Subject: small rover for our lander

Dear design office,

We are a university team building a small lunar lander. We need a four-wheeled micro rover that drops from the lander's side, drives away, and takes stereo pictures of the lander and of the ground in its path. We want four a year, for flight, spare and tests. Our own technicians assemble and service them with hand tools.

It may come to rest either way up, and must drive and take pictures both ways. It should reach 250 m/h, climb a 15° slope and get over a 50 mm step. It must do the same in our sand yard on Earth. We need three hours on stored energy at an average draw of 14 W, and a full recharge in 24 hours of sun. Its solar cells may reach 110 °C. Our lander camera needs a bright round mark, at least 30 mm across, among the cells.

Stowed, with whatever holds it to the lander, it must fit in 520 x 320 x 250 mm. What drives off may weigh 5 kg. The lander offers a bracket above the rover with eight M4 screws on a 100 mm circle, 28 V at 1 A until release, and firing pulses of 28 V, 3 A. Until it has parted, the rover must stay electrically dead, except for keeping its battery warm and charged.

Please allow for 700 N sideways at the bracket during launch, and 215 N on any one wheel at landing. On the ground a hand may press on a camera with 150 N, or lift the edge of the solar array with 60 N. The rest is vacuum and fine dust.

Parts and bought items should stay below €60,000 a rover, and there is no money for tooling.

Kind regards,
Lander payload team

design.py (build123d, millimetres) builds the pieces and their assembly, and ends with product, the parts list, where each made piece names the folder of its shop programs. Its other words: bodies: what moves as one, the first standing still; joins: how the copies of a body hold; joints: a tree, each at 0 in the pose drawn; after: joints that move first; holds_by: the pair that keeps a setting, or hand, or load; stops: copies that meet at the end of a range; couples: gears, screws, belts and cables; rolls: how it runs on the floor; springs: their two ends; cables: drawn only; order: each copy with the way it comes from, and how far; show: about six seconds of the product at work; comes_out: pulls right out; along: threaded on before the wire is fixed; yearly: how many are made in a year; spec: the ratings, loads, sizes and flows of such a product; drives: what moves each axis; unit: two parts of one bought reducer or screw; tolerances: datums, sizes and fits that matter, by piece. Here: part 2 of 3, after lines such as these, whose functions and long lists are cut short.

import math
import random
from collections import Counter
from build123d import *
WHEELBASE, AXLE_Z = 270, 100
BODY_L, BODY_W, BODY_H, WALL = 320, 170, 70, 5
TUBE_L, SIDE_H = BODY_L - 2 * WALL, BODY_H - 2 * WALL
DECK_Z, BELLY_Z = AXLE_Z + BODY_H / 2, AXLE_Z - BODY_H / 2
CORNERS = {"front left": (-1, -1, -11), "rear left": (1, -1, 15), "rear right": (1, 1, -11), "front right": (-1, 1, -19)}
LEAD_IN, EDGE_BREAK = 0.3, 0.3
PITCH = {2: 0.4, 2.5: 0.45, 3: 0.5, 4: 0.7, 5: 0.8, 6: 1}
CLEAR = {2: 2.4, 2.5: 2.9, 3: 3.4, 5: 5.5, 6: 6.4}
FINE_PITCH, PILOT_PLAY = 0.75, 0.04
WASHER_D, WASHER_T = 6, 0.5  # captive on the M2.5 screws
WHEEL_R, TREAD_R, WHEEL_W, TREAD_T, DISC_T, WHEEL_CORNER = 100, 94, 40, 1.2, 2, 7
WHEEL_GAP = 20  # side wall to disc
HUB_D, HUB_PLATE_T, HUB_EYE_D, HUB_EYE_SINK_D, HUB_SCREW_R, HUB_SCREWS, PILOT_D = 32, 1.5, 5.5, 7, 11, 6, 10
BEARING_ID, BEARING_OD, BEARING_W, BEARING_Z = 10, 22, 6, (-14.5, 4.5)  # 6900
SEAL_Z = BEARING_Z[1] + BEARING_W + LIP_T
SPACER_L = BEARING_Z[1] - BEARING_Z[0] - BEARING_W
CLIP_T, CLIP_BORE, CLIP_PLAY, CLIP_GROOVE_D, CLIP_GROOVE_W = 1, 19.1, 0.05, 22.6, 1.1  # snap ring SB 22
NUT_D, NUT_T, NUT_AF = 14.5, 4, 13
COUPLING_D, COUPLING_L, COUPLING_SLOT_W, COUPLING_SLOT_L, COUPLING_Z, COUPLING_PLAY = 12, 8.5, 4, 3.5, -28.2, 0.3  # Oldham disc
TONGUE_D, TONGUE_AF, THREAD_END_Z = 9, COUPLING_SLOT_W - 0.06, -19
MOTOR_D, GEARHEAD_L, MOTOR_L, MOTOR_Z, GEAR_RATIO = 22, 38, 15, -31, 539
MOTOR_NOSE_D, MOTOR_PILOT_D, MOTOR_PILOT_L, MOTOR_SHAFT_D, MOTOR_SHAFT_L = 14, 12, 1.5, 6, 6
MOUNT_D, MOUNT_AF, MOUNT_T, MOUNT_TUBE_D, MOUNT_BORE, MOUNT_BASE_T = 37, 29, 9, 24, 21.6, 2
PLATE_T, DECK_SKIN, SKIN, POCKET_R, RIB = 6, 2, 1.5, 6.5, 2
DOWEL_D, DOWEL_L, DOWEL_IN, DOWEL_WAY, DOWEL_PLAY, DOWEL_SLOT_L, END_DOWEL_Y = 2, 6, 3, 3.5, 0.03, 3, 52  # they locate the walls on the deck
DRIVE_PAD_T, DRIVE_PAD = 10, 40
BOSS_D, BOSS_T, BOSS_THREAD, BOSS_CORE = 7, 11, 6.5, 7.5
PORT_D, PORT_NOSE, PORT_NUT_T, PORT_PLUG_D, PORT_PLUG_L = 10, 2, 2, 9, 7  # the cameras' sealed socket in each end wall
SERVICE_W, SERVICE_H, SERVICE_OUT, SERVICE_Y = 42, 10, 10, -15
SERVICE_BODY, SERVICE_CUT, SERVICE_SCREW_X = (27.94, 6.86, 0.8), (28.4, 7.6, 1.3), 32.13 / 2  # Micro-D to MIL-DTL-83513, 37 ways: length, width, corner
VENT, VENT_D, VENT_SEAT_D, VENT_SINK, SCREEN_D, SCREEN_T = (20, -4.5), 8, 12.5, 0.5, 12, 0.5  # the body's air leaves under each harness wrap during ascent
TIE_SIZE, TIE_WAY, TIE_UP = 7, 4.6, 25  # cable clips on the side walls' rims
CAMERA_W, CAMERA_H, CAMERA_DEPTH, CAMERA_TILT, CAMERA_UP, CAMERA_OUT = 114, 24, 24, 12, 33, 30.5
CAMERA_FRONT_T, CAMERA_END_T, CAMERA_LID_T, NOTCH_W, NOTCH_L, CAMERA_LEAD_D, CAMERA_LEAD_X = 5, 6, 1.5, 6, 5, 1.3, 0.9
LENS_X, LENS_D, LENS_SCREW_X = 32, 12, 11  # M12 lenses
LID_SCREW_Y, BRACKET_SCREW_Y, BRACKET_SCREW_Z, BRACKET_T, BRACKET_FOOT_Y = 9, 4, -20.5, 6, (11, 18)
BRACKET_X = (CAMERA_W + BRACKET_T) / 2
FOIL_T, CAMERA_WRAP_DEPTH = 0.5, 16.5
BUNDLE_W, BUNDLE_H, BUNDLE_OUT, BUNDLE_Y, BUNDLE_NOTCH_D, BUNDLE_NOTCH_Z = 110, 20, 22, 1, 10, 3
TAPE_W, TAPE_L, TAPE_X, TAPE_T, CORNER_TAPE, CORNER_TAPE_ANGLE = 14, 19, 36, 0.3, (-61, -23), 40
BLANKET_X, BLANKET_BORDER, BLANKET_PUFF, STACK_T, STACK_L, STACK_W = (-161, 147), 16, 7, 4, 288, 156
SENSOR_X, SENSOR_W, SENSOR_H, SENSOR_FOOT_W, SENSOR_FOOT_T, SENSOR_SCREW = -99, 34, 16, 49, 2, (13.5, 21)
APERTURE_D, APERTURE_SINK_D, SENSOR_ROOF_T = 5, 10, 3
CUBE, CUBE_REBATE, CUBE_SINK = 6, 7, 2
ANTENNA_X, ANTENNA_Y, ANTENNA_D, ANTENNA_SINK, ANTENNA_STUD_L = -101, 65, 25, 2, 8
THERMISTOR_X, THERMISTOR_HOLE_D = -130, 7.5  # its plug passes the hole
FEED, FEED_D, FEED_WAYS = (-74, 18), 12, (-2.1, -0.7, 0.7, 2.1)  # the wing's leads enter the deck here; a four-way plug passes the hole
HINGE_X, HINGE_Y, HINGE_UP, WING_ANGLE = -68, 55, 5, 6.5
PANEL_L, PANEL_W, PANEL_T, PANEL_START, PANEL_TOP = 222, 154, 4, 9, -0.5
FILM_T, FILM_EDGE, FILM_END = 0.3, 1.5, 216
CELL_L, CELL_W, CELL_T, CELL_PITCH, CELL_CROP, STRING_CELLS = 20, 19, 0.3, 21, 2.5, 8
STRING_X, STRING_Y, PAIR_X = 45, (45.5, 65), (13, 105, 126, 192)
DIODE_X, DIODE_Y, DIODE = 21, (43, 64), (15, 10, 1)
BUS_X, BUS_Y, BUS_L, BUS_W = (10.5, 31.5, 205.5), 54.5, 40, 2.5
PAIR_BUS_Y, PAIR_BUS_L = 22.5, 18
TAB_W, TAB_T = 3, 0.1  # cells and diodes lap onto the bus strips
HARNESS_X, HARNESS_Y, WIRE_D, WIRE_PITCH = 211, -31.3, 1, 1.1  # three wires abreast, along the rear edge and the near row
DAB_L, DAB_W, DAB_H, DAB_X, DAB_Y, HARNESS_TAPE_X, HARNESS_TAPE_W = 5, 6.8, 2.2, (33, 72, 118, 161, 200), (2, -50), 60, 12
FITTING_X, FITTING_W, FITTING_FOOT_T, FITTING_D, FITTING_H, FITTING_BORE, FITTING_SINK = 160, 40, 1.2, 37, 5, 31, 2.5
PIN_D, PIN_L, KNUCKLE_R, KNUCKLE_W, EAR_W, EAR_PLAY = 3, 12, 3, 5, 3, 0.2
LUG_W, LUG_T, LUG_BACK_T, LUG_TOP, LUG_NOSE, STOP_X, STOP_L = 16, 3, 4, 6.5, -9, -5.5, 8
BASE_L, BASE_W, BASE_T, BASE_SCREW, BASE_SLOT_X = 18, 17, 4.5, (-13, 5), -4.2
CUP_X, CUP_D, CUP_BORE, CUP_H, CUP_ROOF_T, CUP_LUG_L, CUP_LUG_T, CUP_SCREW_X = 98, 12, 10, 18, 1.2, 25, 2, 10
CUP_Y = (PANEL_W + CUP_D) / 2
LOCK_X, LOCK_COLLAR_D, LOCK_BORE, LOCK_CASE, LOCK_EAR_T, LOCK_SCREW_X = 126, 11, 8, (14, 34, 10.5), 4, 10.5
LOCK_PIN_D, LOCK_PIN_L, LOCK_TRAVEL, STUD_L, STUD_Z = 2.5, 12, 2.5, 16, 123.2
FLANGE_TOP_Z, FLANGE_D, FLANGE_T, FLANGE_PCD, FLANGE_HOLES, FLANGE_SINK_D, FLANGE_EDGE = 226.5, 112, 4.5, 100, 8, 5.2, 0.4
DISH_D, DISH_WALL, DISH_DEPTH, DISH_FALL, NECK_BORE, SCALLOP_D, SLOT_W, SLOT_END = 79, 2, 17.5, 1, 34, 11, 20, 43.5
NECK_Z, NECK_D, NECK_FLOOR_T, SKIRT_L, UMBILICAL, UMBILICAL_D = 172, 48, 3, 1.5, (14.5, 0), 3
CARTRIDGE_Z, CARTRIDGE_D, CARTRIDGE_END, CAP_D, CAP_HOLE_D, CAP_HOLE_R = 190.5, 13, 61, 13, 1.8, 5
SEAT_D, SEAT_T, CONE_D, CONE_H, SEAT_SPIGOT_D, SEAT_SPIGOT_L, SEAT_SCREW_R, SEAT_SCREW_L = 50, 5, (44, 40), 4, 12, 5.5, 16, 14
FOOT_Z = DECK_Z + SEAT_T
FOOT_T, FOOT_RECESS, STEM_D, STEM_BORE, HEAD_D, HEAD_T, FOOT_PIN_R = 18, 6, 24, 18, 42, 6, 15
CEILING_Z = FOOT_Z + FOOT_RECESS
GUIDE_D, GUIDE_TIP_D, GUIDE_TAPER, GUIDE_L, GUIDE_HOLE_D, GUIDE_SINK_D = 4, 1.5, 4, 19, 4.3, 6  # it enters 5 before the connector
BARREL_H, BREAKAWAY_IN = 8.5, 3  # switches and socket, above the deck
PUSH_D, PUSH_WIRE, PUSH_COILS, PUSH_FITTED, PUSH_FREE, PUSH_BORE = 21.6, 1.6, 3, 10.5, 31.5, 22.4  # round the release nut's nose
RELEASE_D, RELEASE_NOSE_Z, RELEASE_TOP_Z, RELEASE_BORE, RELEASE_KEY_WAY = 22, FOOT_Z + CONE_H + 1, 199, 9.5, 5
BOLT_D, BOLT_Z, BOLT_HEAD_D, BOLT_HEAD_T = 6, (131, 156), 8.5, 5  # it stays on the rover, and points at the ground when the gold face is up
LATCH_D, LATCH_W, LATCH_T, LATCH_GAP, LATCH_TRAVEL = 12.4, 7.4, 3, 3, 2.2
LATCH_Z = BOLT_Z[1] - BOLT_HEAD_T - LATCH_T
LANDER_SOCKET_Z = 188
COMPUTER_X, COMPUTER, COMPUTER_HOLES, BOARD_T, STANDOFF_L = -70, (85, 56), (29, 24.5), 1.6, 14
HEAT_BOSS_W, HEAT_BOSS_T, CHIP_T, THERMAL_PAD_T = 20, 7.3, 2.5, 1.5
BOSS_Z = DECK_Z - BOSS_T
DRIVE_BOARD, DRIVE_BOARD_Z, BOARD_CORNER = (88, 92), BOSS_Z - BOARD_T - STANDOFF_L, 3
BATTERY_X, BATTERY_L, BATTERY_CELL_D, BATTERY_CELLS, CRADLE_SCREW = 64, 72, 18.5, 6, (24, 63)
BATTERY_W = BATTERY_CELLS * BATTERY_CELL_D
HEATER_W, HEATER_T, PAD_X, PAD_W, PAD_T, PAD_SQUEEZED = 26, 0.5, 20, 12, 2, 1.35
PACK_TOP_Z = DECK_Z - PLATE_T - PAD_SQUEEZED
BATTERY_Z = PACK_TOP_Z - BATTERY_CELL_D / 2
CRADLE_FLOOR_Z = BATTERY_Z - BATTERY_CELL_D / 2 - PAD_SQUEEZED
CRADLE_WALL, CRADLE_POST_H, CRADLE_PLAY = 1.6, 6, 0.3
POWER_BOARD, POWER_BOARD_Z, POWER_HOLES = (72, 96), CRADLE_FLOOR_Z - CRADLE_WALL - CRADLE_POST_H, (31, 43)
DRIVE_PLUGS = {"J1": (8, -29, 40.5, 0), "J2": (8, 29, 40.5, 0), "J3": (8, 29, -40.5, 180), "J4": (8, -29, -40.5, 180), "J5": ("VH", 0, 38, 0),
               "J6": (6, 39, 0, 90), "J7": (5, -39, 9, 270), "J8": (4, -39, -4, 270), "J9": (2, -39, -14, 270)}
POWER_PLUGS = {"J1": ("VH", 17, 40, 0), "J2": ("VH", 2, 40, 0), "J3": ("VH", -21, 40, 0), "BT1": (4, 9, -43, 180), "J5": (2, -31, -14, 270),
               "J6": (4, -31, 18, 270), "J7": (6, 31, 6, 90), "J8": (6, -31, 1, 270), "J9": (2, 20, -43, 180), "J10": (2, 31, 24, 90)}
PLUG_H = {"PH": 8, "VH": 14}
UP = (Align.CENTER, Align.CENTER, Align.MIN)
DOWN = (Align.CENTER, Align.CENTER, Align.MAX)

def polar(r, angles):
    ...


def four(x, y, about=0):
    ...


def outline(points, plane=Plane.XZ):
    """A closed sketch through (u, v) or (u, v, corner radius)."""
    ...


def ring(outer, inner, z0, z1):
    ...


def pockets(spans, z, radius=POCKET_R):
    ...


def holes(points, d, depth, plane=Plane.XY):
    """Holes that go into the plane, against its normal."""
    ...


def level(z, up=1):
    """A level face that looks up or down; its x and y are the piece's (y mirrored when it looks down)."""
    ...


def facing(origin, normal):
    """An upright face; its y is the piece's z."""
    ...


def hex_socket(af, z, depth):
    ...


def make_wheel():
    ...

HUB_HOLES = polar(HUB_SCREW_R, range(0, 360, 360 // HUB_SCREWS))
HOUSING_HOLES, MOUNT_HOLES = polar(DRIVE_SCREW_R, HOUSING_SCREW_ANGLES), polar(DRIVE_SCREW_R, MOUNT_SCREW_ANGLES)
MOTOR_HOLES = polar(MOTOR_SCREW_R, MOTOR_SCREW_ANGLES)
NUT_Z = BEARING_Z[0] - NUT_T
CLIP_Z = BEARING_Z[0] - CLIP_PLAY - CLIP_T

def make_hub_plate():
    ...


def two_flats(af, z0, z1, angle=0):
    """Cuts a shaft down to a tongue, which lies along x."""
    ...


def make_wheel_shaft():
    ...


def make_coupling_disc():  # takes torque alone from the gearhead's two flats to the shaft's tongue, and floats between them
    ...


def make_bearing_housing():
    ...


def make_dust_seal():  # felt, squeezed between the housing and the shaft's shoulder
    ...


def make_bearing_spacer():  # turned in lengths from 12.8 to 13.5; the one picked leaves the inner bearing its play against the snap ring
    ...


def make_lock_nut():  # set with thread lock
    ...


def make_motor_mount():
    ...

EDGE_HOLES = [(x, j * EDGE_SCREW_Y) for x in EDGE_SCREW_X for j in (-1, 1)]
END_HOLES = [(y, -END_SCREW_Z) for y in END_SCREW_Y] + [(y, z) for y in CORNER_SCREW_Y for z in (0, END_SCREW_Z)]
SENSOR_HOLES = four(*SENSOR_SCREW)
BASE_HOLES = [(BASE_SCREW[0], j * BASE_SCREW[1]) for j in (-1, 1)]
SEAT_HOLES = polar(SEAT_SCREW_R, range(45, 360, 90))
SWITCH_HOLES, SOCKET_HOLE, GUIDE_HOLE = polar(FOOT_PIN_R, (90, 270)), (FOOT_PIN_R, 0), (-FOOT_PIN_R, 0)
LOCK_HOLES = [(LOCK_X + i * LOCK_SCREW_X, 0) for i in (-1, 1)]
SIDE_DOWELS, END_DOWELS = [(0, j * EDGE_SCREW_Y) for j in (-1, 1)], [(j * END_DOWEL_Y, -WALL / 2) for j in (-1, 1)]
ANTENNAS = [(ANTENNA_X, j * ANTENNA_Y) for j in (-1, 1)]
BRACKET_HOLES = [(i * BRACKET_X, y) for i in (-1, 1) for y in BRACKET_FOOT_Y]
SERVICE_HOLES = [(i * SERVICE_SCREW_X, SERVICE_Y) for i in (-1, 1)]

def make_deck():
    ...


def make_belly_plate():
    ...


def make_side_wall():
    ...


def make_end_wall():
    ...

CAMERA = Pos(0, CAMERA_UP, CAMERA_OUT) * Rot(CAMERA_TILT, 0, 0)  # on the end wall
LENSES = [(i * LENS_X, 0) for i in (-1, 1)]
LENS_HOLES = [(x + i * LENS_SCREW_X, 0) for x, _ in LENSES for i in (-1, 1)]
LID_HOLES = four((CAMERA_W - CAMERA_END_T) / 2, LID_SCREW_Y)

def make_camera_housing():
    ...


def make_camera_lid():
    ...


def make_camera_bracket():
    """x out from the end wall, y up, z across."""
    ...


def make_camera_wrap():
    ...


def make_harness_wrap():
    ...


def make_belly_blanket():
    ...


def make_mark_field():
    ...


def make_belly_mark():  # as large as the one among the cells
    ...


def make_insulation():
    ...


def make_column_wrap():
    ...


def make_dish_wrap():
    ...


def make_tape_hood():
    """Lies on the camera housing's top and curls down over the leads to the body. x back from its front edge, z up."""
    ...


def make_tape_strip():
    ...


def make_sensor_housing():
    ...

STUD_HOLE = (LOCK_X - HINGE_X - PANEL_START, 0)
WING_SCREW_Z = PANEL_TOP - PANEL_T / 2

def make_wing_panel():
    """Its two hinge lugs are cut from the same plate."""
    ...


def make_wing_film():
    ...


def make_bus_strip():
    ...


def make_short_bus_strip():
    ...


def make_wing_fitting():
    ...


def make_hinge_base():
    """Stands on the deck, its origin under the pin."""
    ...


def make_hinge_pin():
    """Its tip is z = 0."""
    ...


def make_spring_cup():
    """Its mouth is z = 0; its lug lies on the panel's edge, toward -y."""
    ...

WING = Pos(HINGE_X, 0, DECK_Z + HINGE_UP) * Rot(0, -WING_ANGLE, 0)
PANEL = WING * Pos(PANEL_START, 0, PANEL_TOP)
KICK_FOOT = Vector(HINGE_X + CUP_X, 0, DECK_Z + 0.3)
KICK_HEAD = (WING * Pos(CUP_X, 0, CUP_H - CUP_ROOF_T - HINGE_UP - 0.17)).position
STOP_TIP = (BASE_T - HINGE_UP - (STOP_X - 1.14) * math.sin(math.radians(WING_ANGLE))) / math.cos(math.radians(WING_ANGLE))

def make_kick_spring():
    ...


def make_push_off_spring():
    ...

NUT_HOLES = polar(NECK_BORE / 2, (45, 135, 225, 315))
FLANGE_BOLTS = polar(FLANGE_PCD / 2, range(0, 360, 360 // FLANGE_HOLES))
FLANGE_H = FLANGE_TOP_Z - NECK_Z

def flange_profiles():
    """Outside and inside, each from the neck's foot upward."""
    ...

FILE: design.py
def make_separation_flange():
    outside, inside = flange_profiles()
    with BuildPart() as flange:
        revolve(outline(outside + inside[::-1]), Axis.Z)
        with BuildSketch(Plane.XY.offset(FLANGE_H)), Locations((0, SLOT_END / 2)):  # window for the second cartridge
            RectangleRounded(SLOT_W, SLOT_END, 3.2)
        extrude(amount=CARTRIDGE_Z - CARTRIDGE_D / 2 - 1 - FLANGE_TOP_Z, mode=Mode.SUBTRACT)
        holes(NUT_HOLES, SCALLOP_D, FLANGE_H - NECK_FLOOR_T, level(FLANGE_H))
        holes([(0, CARTRIDGE_Z - NECK_Z)], CARTRIDGE_D + 1, NECK_D / 2, facing((0, -NECK_D / 2, 0), (0, -1, 0)))
        holes([UMBILICAL], UMBILICAL_D, NECK_FLOOR_T, level(NECK_FLOOR_T))
        with Locations(level(FLANGE_H)), Locations(*FLANGE_BOLTS):  # the lander's bracket: M4 on a 100 circle
            CounterSinkHole(2, FLANGE_SINK_D / 2, FLANGE_T, counter_sink_angle=90)
        holes(NUT_HOLES, CLEAR[2.5], NECK_FLOOR_T, level(NECK_FLOOR_T))
    return flange.part


def pedestal_profiles():
    """Outside and inside, each from the foot upward."""
    c, h, foot, stem, head, bore = LEAD_IN, NECK_Z - FOOT_Z, SEAT_D / 2, STEM_D / 2, (HEAD_D - PILOT_PLAY) / 2, STEM_BORE / 2
    mouth, throat = (d / 2 + 0.05 for d in CONE_D)
    room, roof = PUSH_BORE / 2, CONE_H + PUSH_FITTED
    outside = [(foot, 0), (foot, FOOT_T), (stem, FOOT_T), (stem, h - HEAD_T), (head, h - HEAD_T), (head, h - c), (head - c, h)]
    inside = [(mouth, 0), (throat, CONE_H), (throat, FOOT_RECESS), (room, FOOT_RECESS), (room, roof), (bore, roof), (bore, h - c), (bore + c, h)]
    return outside, inside


def make_pedestal():  # hard anodised and under a dry film, so that it can't stick to its titanium seat
    outside, inside = pedestal_profiles()
    with BuildPart() as pedestal:
        revolve(outline(outside + inside[::-1]), Axis.Z)
        holes(NUT_HOLES, 2.5, HEAD_T, level(NECK_Z - FOOT_Z))
        holes([UMBILICAL], UMBILICAL_D, HEAD_T, level(NECK_Z - FOOT_Z))
        holes([SOCKET_HOLE], 5, FOOT_T, level(FOOT_T))
        with Locations(level(FOOT_RECESS, -1)), Locations(GUIDE_HOLE):
            CounterSinkHole(GUIDE_HOLE_D / 2, GUIDE_SINK_D / 2, FOOT_T - FOOT_RECESS, counter_sink_angle=90)
    return pedestal.part


def seat_profile():
    spigot = (SEAT_SPIGOT_D - PILOT_PLAY) / 2
    return [(spigot - LEAD_IN, -SEAT_SPIGOT_L), (spigot, LEAD_IN - SEAT_SPIGOT_L), (spigot, 0), (SEAT_D / 2, 0), (SEAT_D / 2, SEAT_T), (CONE_D[0] / 2, SEAT_T), (CONE_D[1] / 2, SEAT_T + CONE_H)]


def make_release_seat():
    top = SEAT_T + CONE_H
    with BuildPart() as seat:
        revolve(outline([(BOLT_D / 2, -SEAT_SPIGOT_L), *seat_profile(), (BOLT_D / 2, top)]), Axis.Z)
        holes(SEAT_HOLES, 5, top, level(top))
        holes(SWITCH_HOLES + [SOCKET_HOLE], 6, top, level(top))
        holes([GUIDE_HOLE], GUIDE_D - 0.02, top, level(top))
    return seat.part


def guide_pin_profile():
    r = GUIDE_D / 2
    return [(r - LEAD_IN, 0), (r, LEAD_IN), (r, GUIDE_L - GUIDE_TAPER), (GUIDE_TIP_D / 2, GUIDE_L)]


def make_guide_pin():
    with BuildPart() as pin:
        revolve(outline([(0, 0), *guide_pin_profile(), (0, GUIDE_L)]), Axis.Z)
    return pin.part


# ---- Battery cradle and boards; their z points away from the deck
CRADLE_RIM = BOSS_Z - CRADLE_FLOOR_Z


def make_battery_cradle():
    """The pack rests on z = 0 and lies below it."""
    length, width = BATTERY_L + 2 * CRADLE_PLAY, BATTERY_W + 2 * CRADLE_PLAY
    with BuildPart() as cradle:
        with BuildSketch(Plane.XY.offset(-CRADLE_RIM)):
            RectangleRounded(length + 2 * CRADLE_WALL, width + 2 * CRADLE_WALL, 3.2 + CRADLE_WALL)
        extrude(amount=CRADLE_RIM + CRADLE_WALL)
        with BuildSketch(Plane.XY.offset(-CRADLE_RIM)) as ears:
            RectangleRounded(length + 2 * CRADLE_WALL, width + 2 * CRADLE_WALL, 3.2 + CRADLE_WALL)
            with Locations((-CRADLE_SCREW[0], 0), (CRADLE_SCREW[0], 0)):
                SlotCenterToCenter(2 * CRADLE_SCREW[1], 8, rotation=90)
            fillet([v for v in ears.vertices() if abs(abs(v.Y) - width / 2 - CRADLE_WALL) < 0.01 and abs(v.X) < CRADLE_SCREW[0] + 5], 3.2)
        extrude(amount=WALL)
        with BuildSketch():
            RectangleRounded(length, width, 3.2)
        extrude(amount=-CRADLE_RIM, mode=Mode.SUBTRACT)
        with Locations(level(CRADLE_WALL)), Locations(*four(*POWER_HOLES)):
            Cylinder(BOSS_D / 2 - 0.5, CRADLE_POST_H, align=UP)
        holes(four(*POWER_HOLES), 2.5, CRADLE_WALL + CRADLE_POST_H, level(CRADLE_WALL + CRADLE_POST_H))
        holes(four(*CRADLE_SCREW), CLEAR[2.5], WALL, level(WALL - CRADLE_RIM))
        extrude(pockets([(-12, 12, -44, 44)], 0), amount=CRADLE_WALL, mode=Mode.SUBTRACT)
        with Locations((length / 2, 0, -CRADLE_RIM)):  # the pack's and the heater's leads leave here
            Box(4 * CRADLE_WALL, 24, CRADLE_RIM - 3, align=UP, mode=Mode.SUBTRACT)
    return cradle.part


def make_battery_pad():
    with BuildPart() as pad:
        with BuildSketch():
            RectangleRounded(PAD_W, BATTERY_W - 6, 1)
        extrude(amount=PAD_T)
    return pad.part


def make_thermal_pad():
    with BuildPart() as pad:
        Box(HEAT_BOSS_W - 4, HEAT_BOSS_W - 4, THERMAL_PAD_T, align=UP)
    return pad.part


def bare_board(size, screws, plugs=None):
    with BuildPart() as board:
        with BuildSketch():
            RectangleRounded(*size, BOARD_CORNER)
        extrude(amount=BOARD_T)
        holes(four(*screws), 2.7, BOARD_T, level(BOARD_T))
        if plugs:  # the power plugs' pins
            holes([(x + i * 1.98, y) for ways, x, y, _ in plugs.values() if ways == "VH" for i in (-1, 1)], 1.7, BOARD_T, level(BOARD_T))
    return board.part


def make_drive_board():
    return bare_board(DRIVE_BOARD, COMPUTER_HOLES, DRIVE_PLUGS)


def make_power_board():
    return bare_board(POWER_BOARD, POWER_HOLES, POWER_PLUGS)


# ---- Bought parts
def cap_screw(d, length, washer=False):
    """ISO 4762; the M2.5 ones carry a captive washer."""
    head, key, lift = {2: 3.8, 2.5: 4.5, 3: 5.5, 5: 8.5}[d], {2: 1.5, 2.5: 2, 3: 2.5, 5: 4}[d], WASHER_T * washer
    tip, edge = 0.12 * d, 0.08 * d
    seat = [(WASHER_D / 2, 0), (WASHER_D / 2, lift), (head / 2, lift)] if washer else [(head / 2, 0)]
    with BuildPart() as screw:
        revolve(outline([(0, lift - length), (d / 2 - tip, lift - length), (d / 2, lift - length + tip), (d / 2, 0), *seat, (head / 2, lift + d - edge), (head / 2 - edge, lift + d), (0, lift + d)]), Axis.Z)
        hex_socket(key, lift + d, 0.55 * d)
    return screw.part


def make_dowel():
    with BuildPart() as pin:
        Cylinder(DOWEL_D / 2, DOWEL_L, align=UP)
        chamfer(pin.edges().filter_by(GeomType.CIRCLE), DOWEL_D / 10)
    return pin.part


def turned(*sections):
    with BuildPart() as part:
        for section in sections:
            revolve(section, Axis.Z)
    return part.part


def make_retaining_ring():
    with BuildPart() as clip:
        revolve(ring(CLIP_GROOVE_D, CLIP_BORE, 0, CLIP_T), Axis.Z)
        with Locations((BEARING_OD / 2, 0)):
            Box(6, 3, CLIP_T, align=UP, mode=Mode.SUBTRACT)
    return clip.part


def make_gearhead_case():
    """The ring gear; the mounting face is z = 0."""
    r, z, pilot, nose, way = MOTOR_D / 2, -GEARHEAD_L, MOTOR_PILOT_D / 2 - 0.01, MOTOR_NOSE_D / 2, MOTOR_SHAFT_D / 2 + 0.05
    with BuildPart() as case:
        revolve(outline([(way, MOTOR_PILOT_L), (pilot, MOTOR_PILOT_L), (pilot, 0), (r, 0), (r, z + 1), (r - 1, z + 1), (r - 1, z), (nose, z), (nose, z + 2), (9, z + 2), (9, -7), (way, -7)]), Axis.Z)
        holes(MOTOR_HOLES, 2, 5)
    return case.part


def make_gearhead_output():
    """Shaft with two flats, on the four planet carriers."""
    with BuildPart() as output:
        with Locations((0, 0, MOTOR_SHAFT_L)):
            Cylinder(MOTOR_SHAFT_D / 2 - 0.01, MOTOR_SHAFT_L + GEARHEAD_L - 6, align=DOWN)
        with Locations(*[(0, 0, -7.1 - 6.4 * k) for k in range(4)]):
            Cylinder(8.6, 5.6, align=DOWN)
        two_flats(TONGUE_AF, COUPLING_Z - COUPLING_PLAY - MOTOR_Z, MOTOR_SHAFT_L, 90)
    return output.part


def make_motor_stator():
    """Can, winding and Hall board; its nose screws into the gearhead at z = 0."""
    r, nose = MOTOR_D / 2, MOTOR_NOSE_D / 2
    return turned(outline([(1.05, 2), (nose, 2), (nose, 0), (r, 0), (r, -MOTOR_L), (0, -MOTOR_L), (0, 3 - MOTOR_L), (7.2, 3 - MOTOR_L), (7.2, -2), (1.05, -2)]))


def make_motor_rotor():
    return stud((14, 3.1 - MOTOR_L, -2.1), (2, -2.1, 5.6))


def make_camera_module():
    """Its flange bears on z = 0."""
    with BuildPart() as camera:
        Box(2 * LENS_SCREW_X + 6, 17, 2, align=DOWN)
        Box(17, 17, 10, align=DOWN)
        Cylinder(LENS_D / 2, CAMERA_FRONT_T, align=UP)
        holes([(0, 0)], 8, 0.6, level(CAMERA_FRONT_T))
        holes([(i * LENS_SCREW_X, 0) for i in (-1, 1)], CLEAR[2], 2)
    return camera.part


def make_service_connector():
    """Micro-D socket under its cover."""
    with BuildPart() as socket:
        Box(SERVICE_W, SERVICE_H, SERVICE_OUT, align=UP)
        chamfer(socket.edges().group_by(Axis.Z)[-1], 0.8)
        with BuildSketch():
            RectangleRounded(*SERVICE_BODY)
        extrude(amount=-WALL - 1)
        screws = [(x, 0) for x, _ in SERVICE_HOLES]
        holes(screws, CLEAR[2], SERVICE_OUT, level(SERVICE_OUT))
        holes(screws, 4.4, SERVICE_OUT - 2, level(SERVICE_OUT))
    return socket.part


def grommet(d, wall, lead_d, ways=(0,), lip=0.9):
    """It grips each lead in a bore of its own, and is slit to take them."""
    with BuildPart() as seal:
        add(stud((d + 2 * lip, -wall - 1, -wall), (d, -wall, 0), (d + 2 * lip, 0, 1)))
        holes([(x, 0) for x in ways], lead_d, wall + 2, level(1))
    return seal.part


def make_edge_grommet():
    """In the camera housing's notch; the lid bears on z = 0."""
    with BuildPart() as seal:
        Box(NOTCH_W, RIB, NOTCH_L, align=UP)
        with Locations(*[(0, j * (RIB + 1) / 2) for j in (-1, 1)]):
            Box(NOTCH_W + 2, 1, NOTCH_L + 1, align=UP)
        holes([(i * CAMERA_LEAD_X, NOTCH_L / 2) for i in (-1, 1)], CAMERA_LEAD_D, RIB + 2, facing((0, RIB / 2 + 1, 0), (0, 1, 0)))
    return seal.part


def make_camera_socket():
    """Screwed in from inside; the wall's outer face is z = 0."""
    with BuildPart() as socket:
        add(stud((PORT_D, -WALL, PORT_NOSE)))
        hexagon(13, -WALL - PORT_NUT_T, -WALL)
        holes([(0, 0)], PORT_PLUG_D - 2, WALL, level(PORT_NOSE))
    return socket.part


def make_dab():
    """A bead of epoxy over three wires, which run along x."""
    with BuildPart() as dab:
        with BuildSketch():
            Ellipse(DAB_L / 2, DAB_W / 2)
        extrude(amount=DAB_H)
        fillet(dab.edges().group_by(Axis.Z)[-1], 1.2)
        Box(DAB_L, 3 * WIRE_PITCH, WIRE_D + 0.5, align=UP, mode=Mode.SUBTRACT)
    return dab.part


def make_harness_tape():
    """Bridges the three wires, which run along x."""
    half, top, foot, t = 1.5 * WIRE_PITCH, WIRE_D + 0.5, DAB_W / 2 - 0.2, 0.15
    side = [(half, top), (half + 0.6, 0), (foot, 0), (foot, t), (half + 0.6 + t, t), (half + t, top + t)]
    with BuildPart() as tape:
        extrude(outline(side + [(-y, z) for y, z in side[::-1]], Plane.YZ), amount=HARNESS_TAPE_W / 2, both=True)
    return tape.part


def stud(*steps):
    """A round part from (diameter, z from, z to), in order along z."""
    return turned(outline([(0, steps[0][1]), *[(d / 2, z) for d, z0, z1 in steps for z in (z0, z1)], (0, steps[-1][2])]))


def hexagon(af, z0, z1):
    with BuildSketch(Plane.XY.offset(z0)) as flats:
        RegularPolygon(af / 2, 6, major_radius=False)
    extrude(flats.sketch, amount=z1 - z0)


def make_separation_switch():
    """Screwed into the release seat, through the deck."""
    with BuildPart() as switch:
        add(stud((6, -PLATE_T, BARREL_H), (2.5, BARREL_H, CEILING_Z - DECK_Z)))
        hexagon(8, -PLATE_T - 9, -PLATE_T)
    return switch.part


def make_breakaway_socket():
    with BuildPart() as socket:
        add(stud((6, -PLATE_T, BARREL_H)))
        hexagon(8, -PLATE_T - 5, -PLATE_T)
        with Locations((0, 0, BARREL_H)):
            CounterSinkHole(1.6, 2.4, BREAKAWAY_IN + 1, counter_sink_angle=90)
    return socket.part


def make_breakaway_plug():
    """Its hexagon bears on the foot's ceiling, z = 0."""
    tip = DECK_Z + BARREL_H - BREAKAWAY_IN - CEILING_Z
    with BuildPart() as plug:
        add(stud((3, tip, 0), (5, 0, FOOT_T - FOOT_RECESS + 1)))
        chamfer(plug.edges().group_by(Axis.Z)[0], 0.5)
        hexagon(6, -1.5, 0)
    return plug.part


LOCK_PIN_Y, LOCK_PIN_Z = -LOCK_BORE / 2 - 0.02, STUD_Z + LOCK_PIN_D / 2 + 0.02 - DECK_Z


def make_lock_case():
    """Its collar stands in the deck, whose outer face is z = 0. The stud's head dips into its blind bore."""
    width, length, height = LOCK_CASE
    with BuildPart() as case:
        with Locations((0, width / 2, -PLATE_T)):
            Box(width, length, height, align=(Align.CENTER, Align.MAX, Align.MAX))
        with BuildSketch(Plane.XY.offset(-PLATE_T)):
            SlotCenterToCenter(2 * LOCK_SCREW_X, BOSS_D)
        extrude(amount=-LOCK_EAR_T)
        Cylinder(LOCK_COLLAR_D / 2 - 0.05, PLATE_T, align=DOWN)
        holes([(0, 0)], LOCK_BORE, PLATE_T + height - 1)
        holes([(x - LOCK_X, y) for x, y in LOCK_HOLES], CLEAR[2.5], LOCK_EAR_T, level(-PLATE_T))
        holes([(0, LOCK_PIN_Z)], LOCK_PIN_D + 0.06, LOCK_PIN_L - LOCK_PIN_Y + 0.02, facing((0, 0, 0), (0, 1, 0)))
    return case.part


def make_lander_socket():
    """Its back is hollowed to the release nut, whose axis is z."""
    with BuildPart() as socket:
        with Locations((RELEASE_D / 2 + 2, 0)):
            Box(6, 6, 8, align=UP)
        Cylinder(RELEASE_D / 2 + 0.02, 8, align=UP, mode=Mode.SUBTRACT)
    return socket.part


def make_cable_clip():
    """Bonded by its face z = 0; the leads run along x."""
    with BuildPart() as clip:
        Box(TIE_SIZE + 1, TIE_SIZE, TIE_SIZE, align=UP)
        holes([(0, TIE_SIZE / 2)], TIE_WAY, TIE_SIZE + 1, facing((TIE_SIZE / 2 + 0.5, 0, 0), (1, 0, 0)))
        with Locations((0, 0, TIE_SIZE / 2)):
            Box(TIE_SIZE + 1, 2, TIE_SIZE, align=UP, mode=Mode.SUBTRACT)
    return clip.part


def latch_plan(play=0, travel=0):
    """One jaw from above, or the room that it moves in."""
    with BuildSketch() as plan:
        with Locations(*{(0, 0), (travel, 0)}):
            Circle(LATCH_D / 2 + play)
        Rectangle(2 * LATCH_D, LATCH_W + 3 * play, mode=Mode.INTERSECT)
        with Locations((LATCH_GAP / 2 - play, 0)):
            Rectangle(LATCH_D, LATCH_D, align=(Align.MIN, Align.CENTER), mode=Mode.INTERSECT)
    return plan.sketch


def make_release_nut():
    """Its flange stands on z = 0. The key reaches the bolt through its top."""
    top, head, jaws, nose, port = (z - NECK_Z - NECK_FLOOR_T for z in (RELEASE_TOP_Z, BOLT_Z[1] + 1, LATCH_Z, RELEASE_NOSE_Z, CARTRIDGE_Z))
    with BuildPart() as nut:
        with Locations(Rot(0, 0, 45), Rot(0, 0, -45)):
            Box(NECK_BORE, SCALLOP_D - 3, 2, align=UP)
        with Locations(*NUT_HOLES):
            Cylinder(SCALLOP_D / 2 - 1.5, 2, align=UP)
        Cylinder(RELEASE_D / 2, top, align=UP)
        chamfer(nut.edges().group_by(Axis.Z)[-1], 1.5)
        Cylinder(STEM_BORE / 2 - 0.05, -nose, align=DOWN)
        with Locations(level(nose, -1)):
            CounterSinkHole(RELEASE_BORE / 2, RELEASE_BORE / 2 + 1.5, head - nose, counter_sink_angle=90)
        holes([(0, 0)], RELEASE_KEY_WAY, top - head, level(top))
        for angle in (0, 180):
            extrude(Pos(0, 0, jaws) * Rot(0, 0, angle) * latch_plan(0.02, LATCH_TRAVEL), amount=LATCH_T + 0.05, mode=Mode.SUBTRACT)
        holes(NUT_HOLES, CLEAR[2.5], 2, level(2))
        for j in (-1, 1):
            face = facing((0, j * (RELEASE_D / 2 - 2.5), port), (0, j, 0))
            holes([(0, 0)], CARTRIDGE_D + 0.5, 3, face.offset(3))
            holes([(0, 0)], 8, 5, face)
    return nut.part


def make_release_latch():
    with BuildPart() as jaw:
        extrude(latch_plan(), amount=LATCH_T)
        holes([(0, 0)], BOLT_D + 0.02, LATCH_T, level(LATCH_T))
    return jaw.part


def make_release_bolt():
    """Its head bears on the jaws at z = 0."""
    with BuildPart() as bolt:
        add(stud((BOLT_D, BOLT_Z[0] - BOLT_Z[1] + BOLT_HEAD_T, 0), (BOLT_HEAD_D, 0, BOLT_HEAD_T)))
        chamfer(bolt.edges().group_by(Axis.Z)[0] + bolt.edges().group_by(Axis.Z)[-1], 0.6)
        hex_socket(4, BOLT_HEAD_T, 3)
    return bolt.part


def make_release_cartridge():
    """Its shoulder is z = 0."""
    end = CARTRIDGE_END - RELEASE_D / 2 + 2.5
    with BuildPart() as cartridge:
        add(stud((8, -4.5, 0), (CARTRIDGE_D, 0, end - 13), (17, end - 13, end - 10), (15, end - 10, end)))
        holes([(0, 0)], CAP_D - 1, 5, level(end))
    return cartridge.part


def make_safety_cap():
    with BuildPart() as cap:
        add(stud((CAP_D - 1, -4, 0), (CAP_D, 0, 1)))
        holes(polar(CAP_HOLE_R, (120, 300)), CAP_HOLE_D, 0.8, level(1))
    return cap.part


def thin_nut(d, af):
    with BuildPart() as nut:
        hexagon(af, 0, d / 2)
        holes([(0, 0)], d, d / 2, level(d / 2))
    return nut.part


def cells(places, ends=()):
    """Covered cells with cropped corners, joined by their tabs; the end tabs lie between the given x."""
    x, y, c = CELL_L / 2, CELL_W / 2, CELL_CROP
    with BuildPart() as string:
        with BuildSketch():
            with Locations(*places):
                Polygon((-x, -y), (x - c, -y), (x, c - y), (x, y - c), (x - c, y), (-x, y), align=None)
            with Locations(*[((a[0] + b[0]) / 2, (a[1] + b[1]) / 2) for a, b in zip(places, places[1:])]):
                Rectangle(2, 2)
        extrude(amount=CELL_T)
        for x0, x1 in ends:
            with Locations(((x0 + x1) / 2, 0, CELL_T)):
                Box(x1 - x0, TAB_W, TAB_T, align=UP)
    return string.part


def make_cell_string():
    last, reach = (STRING_CELLS - 1) * CELL_PITCH, CELL_L / 2 - 0.5
    return cells([(k * CELL_PITCH, 0) for k in range(STRING_CELLS)], [(BUS_X[1] - STRING_X, -reach), (last + reach, BUS_X[2] - STRING_X)])


def make_cell_pair():
    reach = (CELL_PITCH + CELL_L) / 2 - 0.5
    return cells([(i * CELL_PITCH / 2, 0) for i in (-1, 1)], [(-PAIR_BUS_Y, -reach), (reach, PAIR_BUS_Y)])

def make_blocking_diode():
    with BuildPart() as diode:
        Box(*DIODE, align=UP)
        with Locations((0, 0, CELL_T)):
            Box(BUS_X[1] - BUS_X[0] - 0.4, TAB_W, TAB_T, align=UP)
    return diode.part


def block(*size):
    with BuildPart() as part:
        Box(*size, align=UP)
    return part.part


def make_battery_pack():
    """Six cells along x, between their tab plates and the protection board."""
    with BuildPart() as pack:
        with Locations(*[Pos(0, (k - (BATTERY_CELLS - 1) / 2) * (BATTERY_CELL_D - 0.1)) * Rot(0, 90, 0) for k in range(BATTERY_CELLS)]):
            Cylinder(BATTERY_CELL_D / 2, 65)
        with Locations(*[(i * (BATTERY_L + 65) / 4, 0) for i in (-1, 1)]):
            Box((BATTERY_L - 65) / 2, BATTERY_W - 8, 14)
    return pack.part


def make_computer():
    """Its board stands on z = 0, the processor below, radio and sockets above."""
    with BuildPart() as computer:
        add(bare_board(COMPUTER, COMPUTER_HOLES))
        Box(15, 15, CHIP_T, align=DOWN)
        with Locations(level(BOARD_T)):
            with Locations((4, 8)):
                Box(16, 14, 2, align=UP)
            with Locations((4, -10), (-14, -10), (-14, 8)):
                Box(13, 10, 1.2, align=UP)
            with Locations(*[(i * 38, y) for i in (-1, 1) for y in (-12, 0, 12)]):
                Box(5, 9, 4.2, align=UP)
    return computer.part


def make_standoff():
    with BuildPart() as post:
        hexagon(5, 0, STANDOFF_L)
        Cylinder(1.25, 6, align=DOWN)
        holes([(0, 0)], 2.5, 6, level(STANDOFF_L))
    return post.part


def plug(ways):
    """Keyed plug in its header, centred on its row of pins."""
    width, depth, height = (7.9, 8.5, PLUG_H["VH"]) if ways == "VH" else (2 * ways + 1.9, 4.5, PLUG_H["PH"])
    with BuildPart() as part:
        with Locations((0, -0.55)):
            Box(width, depth, height - 2, align=UP)
            Box(width - 1, depth - 1.4, height, align=UP)
    return part.part


# ---- Places
TURNED_OVER = Rot(180, 0, 0)
DECK, BELLY = Pos(0, 0, DECK_Z), Pos(0, 0, BELLY_Z) * TURNED_OVER
SIDES = [Location(Plane((0, j * BODY_W / 2, AXLE_Z), x_dir=(1, 0, 0), z_dir=(0, j, 0))) for j in (-1, 1)]
ENDS = [Location(Plane((i * BODY_L / 2, 0, AXLE_Z), x_dir=(0, -1, 0), z_dir=(i, 0, 0))) for i in (-1, 1)]
DRIVES = [Location(Plane((i * WHEELBASE / 2, j * BODY_W / 2, AXLE_Z), x_dir=(i, 0, 0), z_dir=(0, j, 0))) for i, j, _ in CORNERS.values()]
MOUNTS = [place * Rot(0, 0, 90 - 90 * i * j) for place, (i, j, _) in zip(DRIVES, CORNERS.values())]  # y toward the belly
AXLES = [place * Rot(0, 0, angle) for place, (_, _, angle) in zip(MOUNTS, CORNERS.values())]
CAMERAS = [end * CAMERA for end in ENDS]
HINGES = [Pos(HINGE_X, j * HINGE_Y, DECK_Z) for j in (-1, 1)]
LUGS = [WING * Pos(0, j * HINGE_Y) for j in (-1, 1)]
CUPS = [WING * Pos(CUP_X, j * CUP_Y, -HINGE_UP) * Rot(0, 0, 90 - 90 * j) for j in (-1, 1)]
ON_FILM = PANEL * Pos(0, 0, FILM_T)
STUD = PANEL * Pos(*STUD_HOLE, STUD_Z - DECK_Z - HINGE_UP - PANEL_TOP) * TURNED_OVER
# the middle string runs to and fro across the wing; its second and third pair share a long strip
PAIRS = [ON_FILM * Pos(x, 0) * Rot(0, 0, 90 * (-1) ** k) for k, x in enumerate(PAIR_X)]
SHORT_BUSES = [(x, -PAIR_BUS_Y) for x in PAIR_X] + [(x, PAIR_BUS_Y) for x in PAIR_X[::3]]
LONG_BUS = ON_FILM * Pos(sum(PAIR_X[1:3]) / 2, PAIR_BUS_Y) * Rot(0, 0, 90)
DABS = [ON_FILM * Pos(x, HARNESS_Y) for x in DAB_X] + [ON_FILM * Pos(HARNESS_X, y) * Rot(0, 0, 90) for y in DAB_Y]
DOWELS = [DECK * Pos(x, y, DOWEL_IN - WALL) * TURNED_OVER for x, y in SIDE_DOWELS]
DOWELS += [DECK * Location(facing((i * (TUBE_L / 2 - DOWEL_IN), y, z), (i, 0, 0))) for i in (-1, 1) for y, z in END_DOWELS]
PORTS = [Location(facing((0, j * (RELEASE_D / 2 - 2.5), CARTRIDGE_Z), (0, j, 0))) for j in (-1, 1)]
HALVES = [Rot(0, 0, a) * Location(Plane.YZ) for a in (0, 180)]
# side, x, above or below the axles
TIE_SPOTS = [(-1, x, -1) for x in (-90, -5, 40, 85)] + [(1, x, -1) for x in (-5, 40, 85)] + [(1, x, 1) for x in (-50, 5, 60)]
TIES = [Location(facing((x, j * (BODY_W / 2 - WALL), AXLE_Z + k * TIE_UP), (0, -j, 0))) for j, x, k in TIE_SPOTS]
COMPUTER_PLACE = Pos(COMPUTER_X, 0, BOSS_Z) * TURNED_OVER
DRIVE_BOARD_PLACE = Pos(COMPUTER_X, 0, DRIVE_BOARD_Z) * TURNED_OVER
CRADLE = Pos(BATTERY_X, 0, CRADLE_FLOOR_Z) * TURNED_OVER
POWER_BOARD_PLACE = Pos(BATTERY_X, 0, POWER_BOARD_Z) * TURNED_OVER
PLUGS = {(board, ref): (ways, place * Pos(x, y, BOARD_T) * Rot(0, 0, angle))
         for board, place, table in (("Drive board-1", DRIVE_BOARD_PLACE, DRIVE_PLUGS), ("Power board-1", POWER_BOARD_PLACE, POWER_PLUGS)) for ref, (ways, x, y, angle) in table.items()}
PLUG_NAMES = {2: "Plug 2-way", 4: "Plug 4-way", 5: "Plug 5-way", 6: "Plug 6-way", 8: "Motor plug", "VH": "Power plug"}


def at(places, points, z=0, turn=Rot(0, 0, 0)):
    return [place * Pos(x, y, z) * turn for place in places for x, y in points]


def plugs(kind):
    return [place for ways, place in PLUGS.values() if ways == kind]


# where each screw bears, by what it holds
LONG_SCREWS = {
    "deck": at([DECK], EDGE_HOLES), "belly": at([BELLY], EDGE_HOLES), "end": at(ENDS, END_HOLES),
    "housing": at(DRIVES, HOUSING_HOLES), "bracket foot": at(ENDS, BRACKET_HOLES, WALL),
    "bracket eye": [c * Pos(i * (CAMERA_W / 2 + BRACKET_T), j * BRACKET_SCREW_Y, BRACKET_SCREW_Z) * Rot(0, 90 * i, 0) for c in CAMERAS for i in (-1, 1) for j in (-1, 1)],
    "lock": at([DECK], LOCK_HOLES, -PLATE_T - LOCK_EAR_T, TURNED_OVER), "release nut": at([Pos(0, 0, NECK_Z)], NUT_HOLES, NECK_FLOOR_T + 2),
    "cradle": at([CRADLE], four(*CRADLE_SCREW), WALL - CRADLE_RIM), "hinge": at(HINGES, BASE_HOLES, BASE_T)}
SHORT_SCREWS = {
    "sensor": at([DECK * Pos(SENSOR_X, 0)], SENSOR_HOLES, SENSOR_FOOT_T),
    "drive board": at([DRIVE_BOARD_PLACE], four(*COMPUTER_HOLES), BOARD_T), "power board": at([POWER_BOARD_PLACE], four(*POWER_HOLES), BOARD_T)}
SMALL_SCREWS = {
    "motor": at(MOUNTS, MOTOR_HOLES, MOTOR_Z + MOUNT_BASE_T), "lens": at(CAMERAS, LENS_HOLES, -CAMERA_FRONT_T - 2, TURNED_OVER),
    "lid": at(CAMERAS, LID_HOLES, -CAMERA_DEPTH - CAMERA_LID_T, TURNED_OVER), "service": at(ENDS, SERVICE_HOLES, 2),
    "cup": [cup * Pos(i * CUP_SCREW_X, CUP_LUG_T - CUP_D / 2, HINGE_UP + WING_SCREW_Z) * Rot(-90, 0, 0) for cup in CUPS for i in (-1, 1)]}

if __name__ == "__main__":
    def copies(part, places):
        return [place * part for place in places]

    def each(table):
        return [place for places in table.values() for place in places]

    def lifted(places, *heights):
        return [place * Pos(0, 0, z) for place in places for z in heights]

    assembly = Compound(children=[
        DECK * make_deck(),  # Deck-1
        BELLY * make_belly_plate(),  # Belly plate-1
        *copies(make_side_wall(), SIDES),  # Side wall
        *copies(make_end_wall(), ENDS),  # End wall
        *copies(make_wheel(), lifted(AXLES, WHEEL_GAP)),  # Wheel
        *copies(make_hub_plate(), lifted(AXLES, WHEEL_GAP + DISC_T)),  # Hub plate
        *copies(cap_screw(3, 8), at(AXLES, HUB_HOLES, WHEEL_GAP + DISC_T + HUB_PLATE_T)),  # Hub screw
        *copies(make_wheel_shaft(), AXLES),  # Wheel shaft
        *copies(make_bearing_housing(), DRIVES),  # Bearing housing
        *copies(turned(ring(13.8, BEARING_ID, 0, BEARING_W)), lifted(AXLES, *BEARING_Z)),  # Bearing inner ring
        *copies(turned(ring(BEARING_OD, 14.4, 0, BEARING_W)), lifted(DRIVES, *BEARING_Z)),  # Bearing outer ring
        *copies(make_bearing_spacer(), lifted(AXLES, BEARING_Z[0] + BEARING_W)),  # Bearing spacer
        *copies(make_lock_nut(), lifted(AXLES, NUT_Z)),  # Lock nut
        *copies(turned(ring(21.6, 18, 0, SPACER_L)), lifted(DRIVES, BEARING_Z[0] + BEARING_W)),  # Wave spring
        *copies(make_retaining_ring(), lifted(DRIVES, CLIP_Z)),  # Retaining ring
        *copies(make_dust_seal(), lifted(DRIVES, SEAL_Z)),  # Dust seal
        *copies(make_motor_mount(), MOUNTS),  # Motor mount
        *copies(cap_screw(2.5, 14, washer=True), at(DRIVES, MOUNT_HOLES, -DRIVE_PAD_T - MOUNT_T, TURNED_OVER)),  # Mount screw
        *copies(make_gearhead_case(), lifted(MOUNTS, MOTOR_Z)),  # Gearhead case
        *copies(make_gearhead_output(), lifted(AXLES, MOTOR_Z)),  # Gearhead output
        *copies(turned(ring(4.4, 2.03, 2.1, 5.6)), lifted(DRIVES, MOTOR_Z - GEARHEAD_L)),  # Gearhead pinion
        *copies(make_motor_stator(), lifted(DRIVES, MOTOR_Z - GEARHEAD_L)),  # Motor stator
        *copies(make_motor_rotor(), lifted(DRIVES, MOTOR_Z - GEARHEAD_L)),  # Motor rotor
        *copies(make_coupling_disc(), lifted(AXLES, COUPLING_Z)),  # Coupling disc
        *copies(make_camera_housing(), CAMERAS),  # Camera housing
        *copies(make_camera_lid(), lifted(CAMERAS, -CAMERA_DEPTH - CAMERA_LID_T)),  # Camera lid
        *copies(make_camera_module(), at(CAMERAS, LENSES, -CAMERA_FRONT_T)),  # Camera
        *copies(make_camera_bracket(), at(ENDS, [(-BRACKET_X, 0), (BRACKET_X, 0)], 0, Rot(0, -90, 0))),  # Camera bracket
        *copies(make_camera_wrap(), lifted(CAMERAS, -CAMERA_WRAP_DEPTH)),  # Camera wrap
        *copies(make_tape_hood(), [c * Location(Plane((0, CAMERA_H / 2, -CAMERA_WRAP_DEPTH - 1), x_dir=(0, 0, -1), z_dir=(0, 1, 0))) for c in CAMERAS]),  # Tape hood
        *copies(make_harness_wrap(), at(ENDS, [(0, BUNDLE_Y)])),  # Harness wrap
        *copies(make_tape_strip(), at(ENDS, [(i * TAPE_X, BUNDLE_Y - (BUNDLE_H + TAPE_L) / 2 - 1) for i in (-1, 1)]) + [ENDS[0] * Pos(*CORNER_TAPE) * Rot(0, 0, CORNER_TAPE_ANGLE)]),  # Tape strip
        *copies(make_service_connector(), at(ENDS, [(0, SERVICE_Y)])),  # Service connector
        *copies(make_camera_socket(), at(ENDS, [(0, BUNDLE_Y)])),  # Camera socket
        *copies(stud((SCREEN_D, -SCREEN_T, 0)), at(ENDS, [VENT], VENT_SINK - WALL)),  # Vent screen
        *copies(stud((PORT_PLUG_D - 2, 1 - WALL, 0), (PORT_PLUG_D, 0, PORT_PLUG_L)), at(ENDS, [(0, BUNDLE_Y)], PORT_NOSE)),  # Camera plug
        *copies(make_edge_grommet(), at(CAMERAS, [(0, (RIB - CAMERA_H) / 2)], -CAMERA_DEPTH)),  # Edge grommet
        DECK * Pos(*FEED) * grommet(FEED_D, PLATE_T, WIRE_D, FEED_WAYS),  # Deck grommet-1
        DECK * Pos(SENSOR_X, 0) * grommet(FEED_D, DECK_SKIN, 1.2),  # Sensor grommet-1
        Pos(*UMBILICAL, NECK_Z + NECK_FLOOR_T) * grommet(UMBILICAL_D, NECK_FLOOR_T + HEAD_T, 1.8, lip=0.6),  # Umbilical grommet-1
        *copies(make_dowel(), DOWELS),  # Dowel
        BELLY * make_insulation(),  # Insulation-1
        BELLY * Pos(sum(BLANKET_X) / 2, 0, STACK_T) * make_belly_blanket(),  # Belly blanket-1
        BELLY * Pos(sum(BLANKET_X) / 2, 0, STACK_T + FOIL_T) * make_mark_field(),  # Mark field-1
        BELLY * Pos(sum(BLANKET_X) / 2, 0, STACK_T + FOIL_T + TAPE_T) * make_belly_mark(),  # Belly mark-1
        DECK * Pos(SENSOR_X, 0) * make_sensor_housing(),  # Sensor housing-1
        DECK * Pos(SENSOR_X, 0, SENSOR_H - SENSOR_ROOF_T - 6) * block(24, 24, 6),  # Sun sensor-1
        DECK * Pos(SENSOR_X + (SENSOR_W - CUBE) / 2, (CUBE - SENSOR_W) / 2, SENSOR_H - CUBE_SINK) * block(CUBE, CUBE, CUBE),  # Mirror cube-1
        *copies(stud((6, -ANTENNA_STUD_L, 0), (ANTENNA_D, 0, ANTENNA_SINK + 0.5)), at([DECK], ANTENNAS, -ANTENNA_SINK)),  # Antenna
        DECK * Pos(THERMISTOR_X, 0) * stud((THERMISTOR_HOLE_D - 0.1, -DECK_SKIN, 0), (9, 0, 1.5), (6, 1.5, 7)),  # Deck thermistor-1
        *copies(make_hinge_base(), HINGES),  # Hinge base
        *copies(make_hinge_pin(), [lug * Rot(-90 * j, 0, 0) * Pos(0, 0, -PIN_L / 2) for lug, j in zip(LUGS, (-1, 1))]),  # Hinge pin
        *copies(cap_screw(3, STOP_L), at(LUGS, [(STOP_X, 0)], STOP_TIP + STOP_L)),  # Stop screw
        PANEL * make_wing_panel(),  # Wing panel-1
        PANEL * make_wing_film(),  # Wing film-1
        *copies(make_cell_string(), at([ON_FILM], [(STRING_X, j * y) for j in (-1, 1) for y in STRING_Y])),  # Solar cell string
        *copies(make_cell_pair(), PAIRS),  # Solar cell pair
        *copies(make_blocking_diode(), at([ON_FILM], [(DIODE_X, j * y) for j in (-1, 1) for y in DIODE_Y])),  # Blocking diode
        *copies(make_bus_strip(), at([ON_FILM], [(x, j * BUS_Y) for j in (-1, 1) for x in BUS_X]) + [LONG_BUS]),  # Bus strip
        *copies(make_short_bus_strip(), at([ON_FILM], SHORT_BUSES)),  # Short bus strip
        *copies(make_dab(), DABS),  # Staking
        ON_FILM * Pos(HARNESS_TAPE_X, HARNESS_Y) * make_harness_tape(),  # Harness tape-1
        STUD * cap_screw(3, STUD_L),  # Wing stud-1
        PANEL * Pos(*STUD_HOLE, -PANEL_T) * TURNED_OVER * thin_nut(3, 5.5),  # Stud nut-1
        DECK * Pos(LOCK_X, 0) * make_lock_case(),  # Wing lock case-1
        DECK * Pos(LOCK_X, LOCK_PIN_Y, LOCK_PIN_Z) * Rot(90, 0, 0) * stud((LOCK_PIN_D, 0, LOCK_PIN_L)),  # Wing lock pin-1
        ON_FILM * Pos(FITTING_X, 0) * make_wing_fitting(),  # Wing fitting-1
        *copies(make_spring_cup(), CUPS),  # Spring cup
        *copies(make_kick_spring(), [Location(Plane(KICK_FOOT + (0, j * CUP_Y, 0), z_dir=KICK_HEAD - KICK_FOOT)) for j in (-1, 1)]),  # Kick spring
        DECK * make_release_seat(),  # Release seat-1
        *copies(cap_screw(5, SEAT_SCREW_L), at([DECK], SEAT_HOLES, -PLATE_T, TURNED_OVER)),  # Seat screw
        DECK * Pos(*GUIDE_HOLE) * make_guide_pin(),  # Guide pin-1
        Pos(0, 0, FOOT_Z) * make_pedestal(),  # Pedestal-1
        Pos(0, 0, NECK_Z) * make_separation_flange(),  # Separation flange-1
        Pos(0, 0, FOOT_Z + CONE_H) * make_push_off_spring(),  # Push-off spring-1
        Pos(0, 0, NECK_Z + NECK_FLOOR_T) * make_release_nut(),  # Release nut-1
        Pos(0, 0, BOLT_Z[1] - BOLT_HEAD_T) * make_release_bolt(),  # Release bolt-1
        *copies(make_release_latch(), [Pos(0, 0, LATCH_Z) * Rot(0, 0, angle) for angle in (0, 180)]),  # Release latch
        *copies(thin_nut(6, 10), at([DECK], ANTENNAS, -PLATE_T, TURNED_OVER)),  # Thin nut
        *copies(make_release_cartridge(), PORTS),  # Release cartridge
        *copies(make_safety_cap(), lifted(PORTS, CARTRIDGE_END - RELEASE_D / 2 + 2.5)),  # Safety cap
        *copies(make_column_wrap(), lifted(HALVES, 0.2)),  # Column wrap
        *copies(make_dish_wrap(), lifted(HALVES, SLOT_W / 2 + 0.5)),  # Dish wrap
        *copies(make_separation_switch(), at([DECK], SWITCH_HOLES)),  # Separation switch
        DECK * Pos(*SOCKET_HOLE) * make_breakaway_socket(),  # Breakaway socket-1
        Pos(*SOCKET_HOLE, CEILING_Z) * make_breakaway_plug(),  # Breakaway plug-1
        Pos(0, 0, LANDER_SOCKET_Z) * make_lander_socket(),  # Lander socket-1
        *copies(make_cable_clip(), TIES),  # Cable clip
        COMPUTER_PLACE * make_computer(),  # Computer-1
        Pos(COMPUTER_X, 0, BOSS_Z + CHIP_T) * make_thermal_pad(),  # Thermal pad-1
        *copies(make_standoff(), at([COMPUTER_PLACE], four(*COMPUTER_HOLES), BOARD_T)),  # Standoff
        DRIVE_BOARD_PLACE * make_drive_board(),  # Drive board-1
        POWER_BOARD_PLACE * make_power_board(),  # Power board-1
        *copies(plug(2), plugs(2)),  # Plug 2-way
        *copies(plug(4), plugs(4)),  # Plug 4-way
        *copies(plug(5), plugs(5)),  # Plug 5-way
        *copies(plug(6), plugs(6)),  # Plug 6-way
        *copies(plug(8), plugs(8)),  # Motor plug
        *copies(plug("VH"), plugs("VH")),  # Power plug
        Pos(BATTERY_X, 0, BATTERY_Z) * make_battery_pack(),  # Battery pack-1
        Pos(BATTERY_X, 0, PACK_TOP_Z) * block(HEATER_W, BATTERY_W - 6, HEATER_T),  # Battery heater-1
        CRADLE * make_battery_cradle(),  # Battery cradle-1
        *copies(make_battery_pad(), at([CRADLE * TURNED_OVER, Pos(BATTERY_X, 0, DECK_Z - PLATE_T) * TURNED_OVER], [(-PAD_X, 0), (PAD_X, 0)])),  # Battery pad
        *copies(cap_screw(2.5, 10, washer=True), each(LONG_SCREWS)),  # Frame screw
        *copies(cap_screw(2.5, 6, washer=True), each(SHORT_SCREWS)),  # Short screw
        *copies(cap_screw(2, 6), each(SMALL_SCREWS)),  # Small screw
    ])


# ---- Product
def made(name, material, finish, **more):
    return name, {"folder": name.lower().replace(" ", "_").replace("-", "_"), "material": material, "finish": finish, **more}


def bought(name, what, finish=None, material=None, grams=None, **more):
    return name, {"bought": what, **{k: v for k, v in (("finish", finish), ("material", material), ("grams", grams)) if v}, **more}


def thread(male, d, start, end, pitch=None):
    point = lambda p: list(p) if isinstance(p, tuple) else [0, 0, p]
    return {"male": male, "d": d, "pitch": pitch or PITCH[d], "from": point(start), "to": point(end)}


def n(name, *numbers):
    return [f"{name}-{k}" for k in numbers]


def share(name, k, count):
    """The k-th set of so many copies."""
    return n(name, *range(k * count + 1, (k + 1) * count + 1))


def numbered(name, table):
    names, done = {}, 0
    for use, places in table.items():
        names[use] = n(name, *range(done + 1, done + len(places) + 1))
        done += len(places)
    return names


def xyz(place, *point):
    return [round(v, 3) for v in (place * Pos(*point)).position]


def way(place, *direction):
    return [round(b - a, 4) for a, b in zip(place.position, (place * Pos(*direction)).position)]


ALU, ALU_HARD, STAINLESS, TITANIUM = "aluminium 6061-T6", "aluminium 7075-T6", "stainless steel 303", "titanium grade 2"
WHITE, GOLD, AMBER = "#f1eee8 paint", "#d8921c gold", "#b8650f plastic"
MOTOR, GEARHEAD = "brushless DC motor 22 mm, 6 V 5 W, with Hall encoder", f"planetary gearbox 22 mm, {GEAR_RATIO}:1, 6 mm shaft with two flats, vacuum grease"
RELEASE_UNIT = "hold-down release actuator M6, 10 kN, with its bolt"
PIN_PULLER = "shape-memory pin puller, resettable, 2.5 stroke, 110 N across its pin, 7.2 V 1.2 A pulse"
PIECES = dict([
    made("Deck", ALU, WHITE), made("Belly plate", ALU, WHITE), made("Side wall", ALU, WHITE), made("End wall", ALU, WHITE),
    made("Wheel", ALU_HARD, WHITE), made("Hub plate", TITANIUM, "#55595c titanium"),
    made("Wheel shaft", STAINLESS, "stainless steel", threads=[thread(True, BEARING_ID, THREAD_END_Z, BEARING_Z[0], FINE_PITCH)]),
    made("Lock nut", STAINLESS, "stainless steel", threads=[thread(False, BEARING_ID, 0, NUT_T, FINE_PITCH)]),
    made("Bearing housing", ALU, "aluminium"), made("Bearing spacer", STAINLESS, "stainless steel"), made("Dust seal", "felt", "white felt"), made("Motor mount", ALU, "aluminium"),
    made("Camera housing", ALU, "aluminium"), made("Camera lid", ALU, "aluminium"), made("Camera bracket", ALU_HARD, WHITE),
    made("Camera wrap", "PET", GOLD, flexible=True), made("Harness wrap", "PET", GOLD, flexible=True), made("Belly blanket", "PET", GOLD, flexible=True),
    made("Column wrap", "PET", GOLD, flexible=True), made("Dish wrap", "PET", GOLD, flexible=True),
    made("Tape hood", "PET", "#d9a014 plastic", flexible=True), made("Tape strip", "PET", "#d98a14 plastic", flexible=True), made("Insulation", "felt", "#8a5a14 felt"),
    made("Mark field", "PET", "black plastic", flexible=True), made("Belly mark", "PET", "white plastic", flexible=True),
    made("Sensor housing", ALU, "chrome"), made("Hinge base", ALU_HARD, "aluminium"),
    made("Wing panel", ALU_HARD, "aluminium"), made("Wing film", "PET", AMBER), made("Bus strip", "copper", "silver"), made("Wing fitting", ALU, "chrome"), made("Spring cup", ALU, "chrome"),
    made("Kick spring", "stainless steel 304", "stainless steel"), made("Push-off spring", "stainless steel 304", "stainless steel"),
    made("Release seat", TITANIUM, "titanium", threads=[thread(False, BOLT_D, -SEAT_SPIGOT_L, SEAT_T + CONE_H)]), made("Pedestal", ALU_HARD, "#55595c aluminium"), made("Separation flange", ALU_HARD, "#85878a aluminium"),
    made("Battery cradle", ALU, "aluminium"), made("Battery pad", "foam", "grey foam"), made("Thermal pad", "silicone", "grey silicone"),
    made("Drive board", "FR4", "green"), made("Power board", "FR4", "green"),
    made("Coupling disc", "phosphor bronze", "bronze"), made("Guide pin", STAINLESS, "stainless steel"), made("Hinge pin", STAINLESS, "stainless steel"), made("Short bus strip", "copper", "silver"),
    bought("Hub screw", "ISO4762 M3x8, thread lock", "blackened steel"), bought("Small screw", "ISO4762 M2x6, thread lock", "stainless steel"), bought("Stop screw", "ISO4762 M3x8, thread lock", "#3f6fb0 paint"),
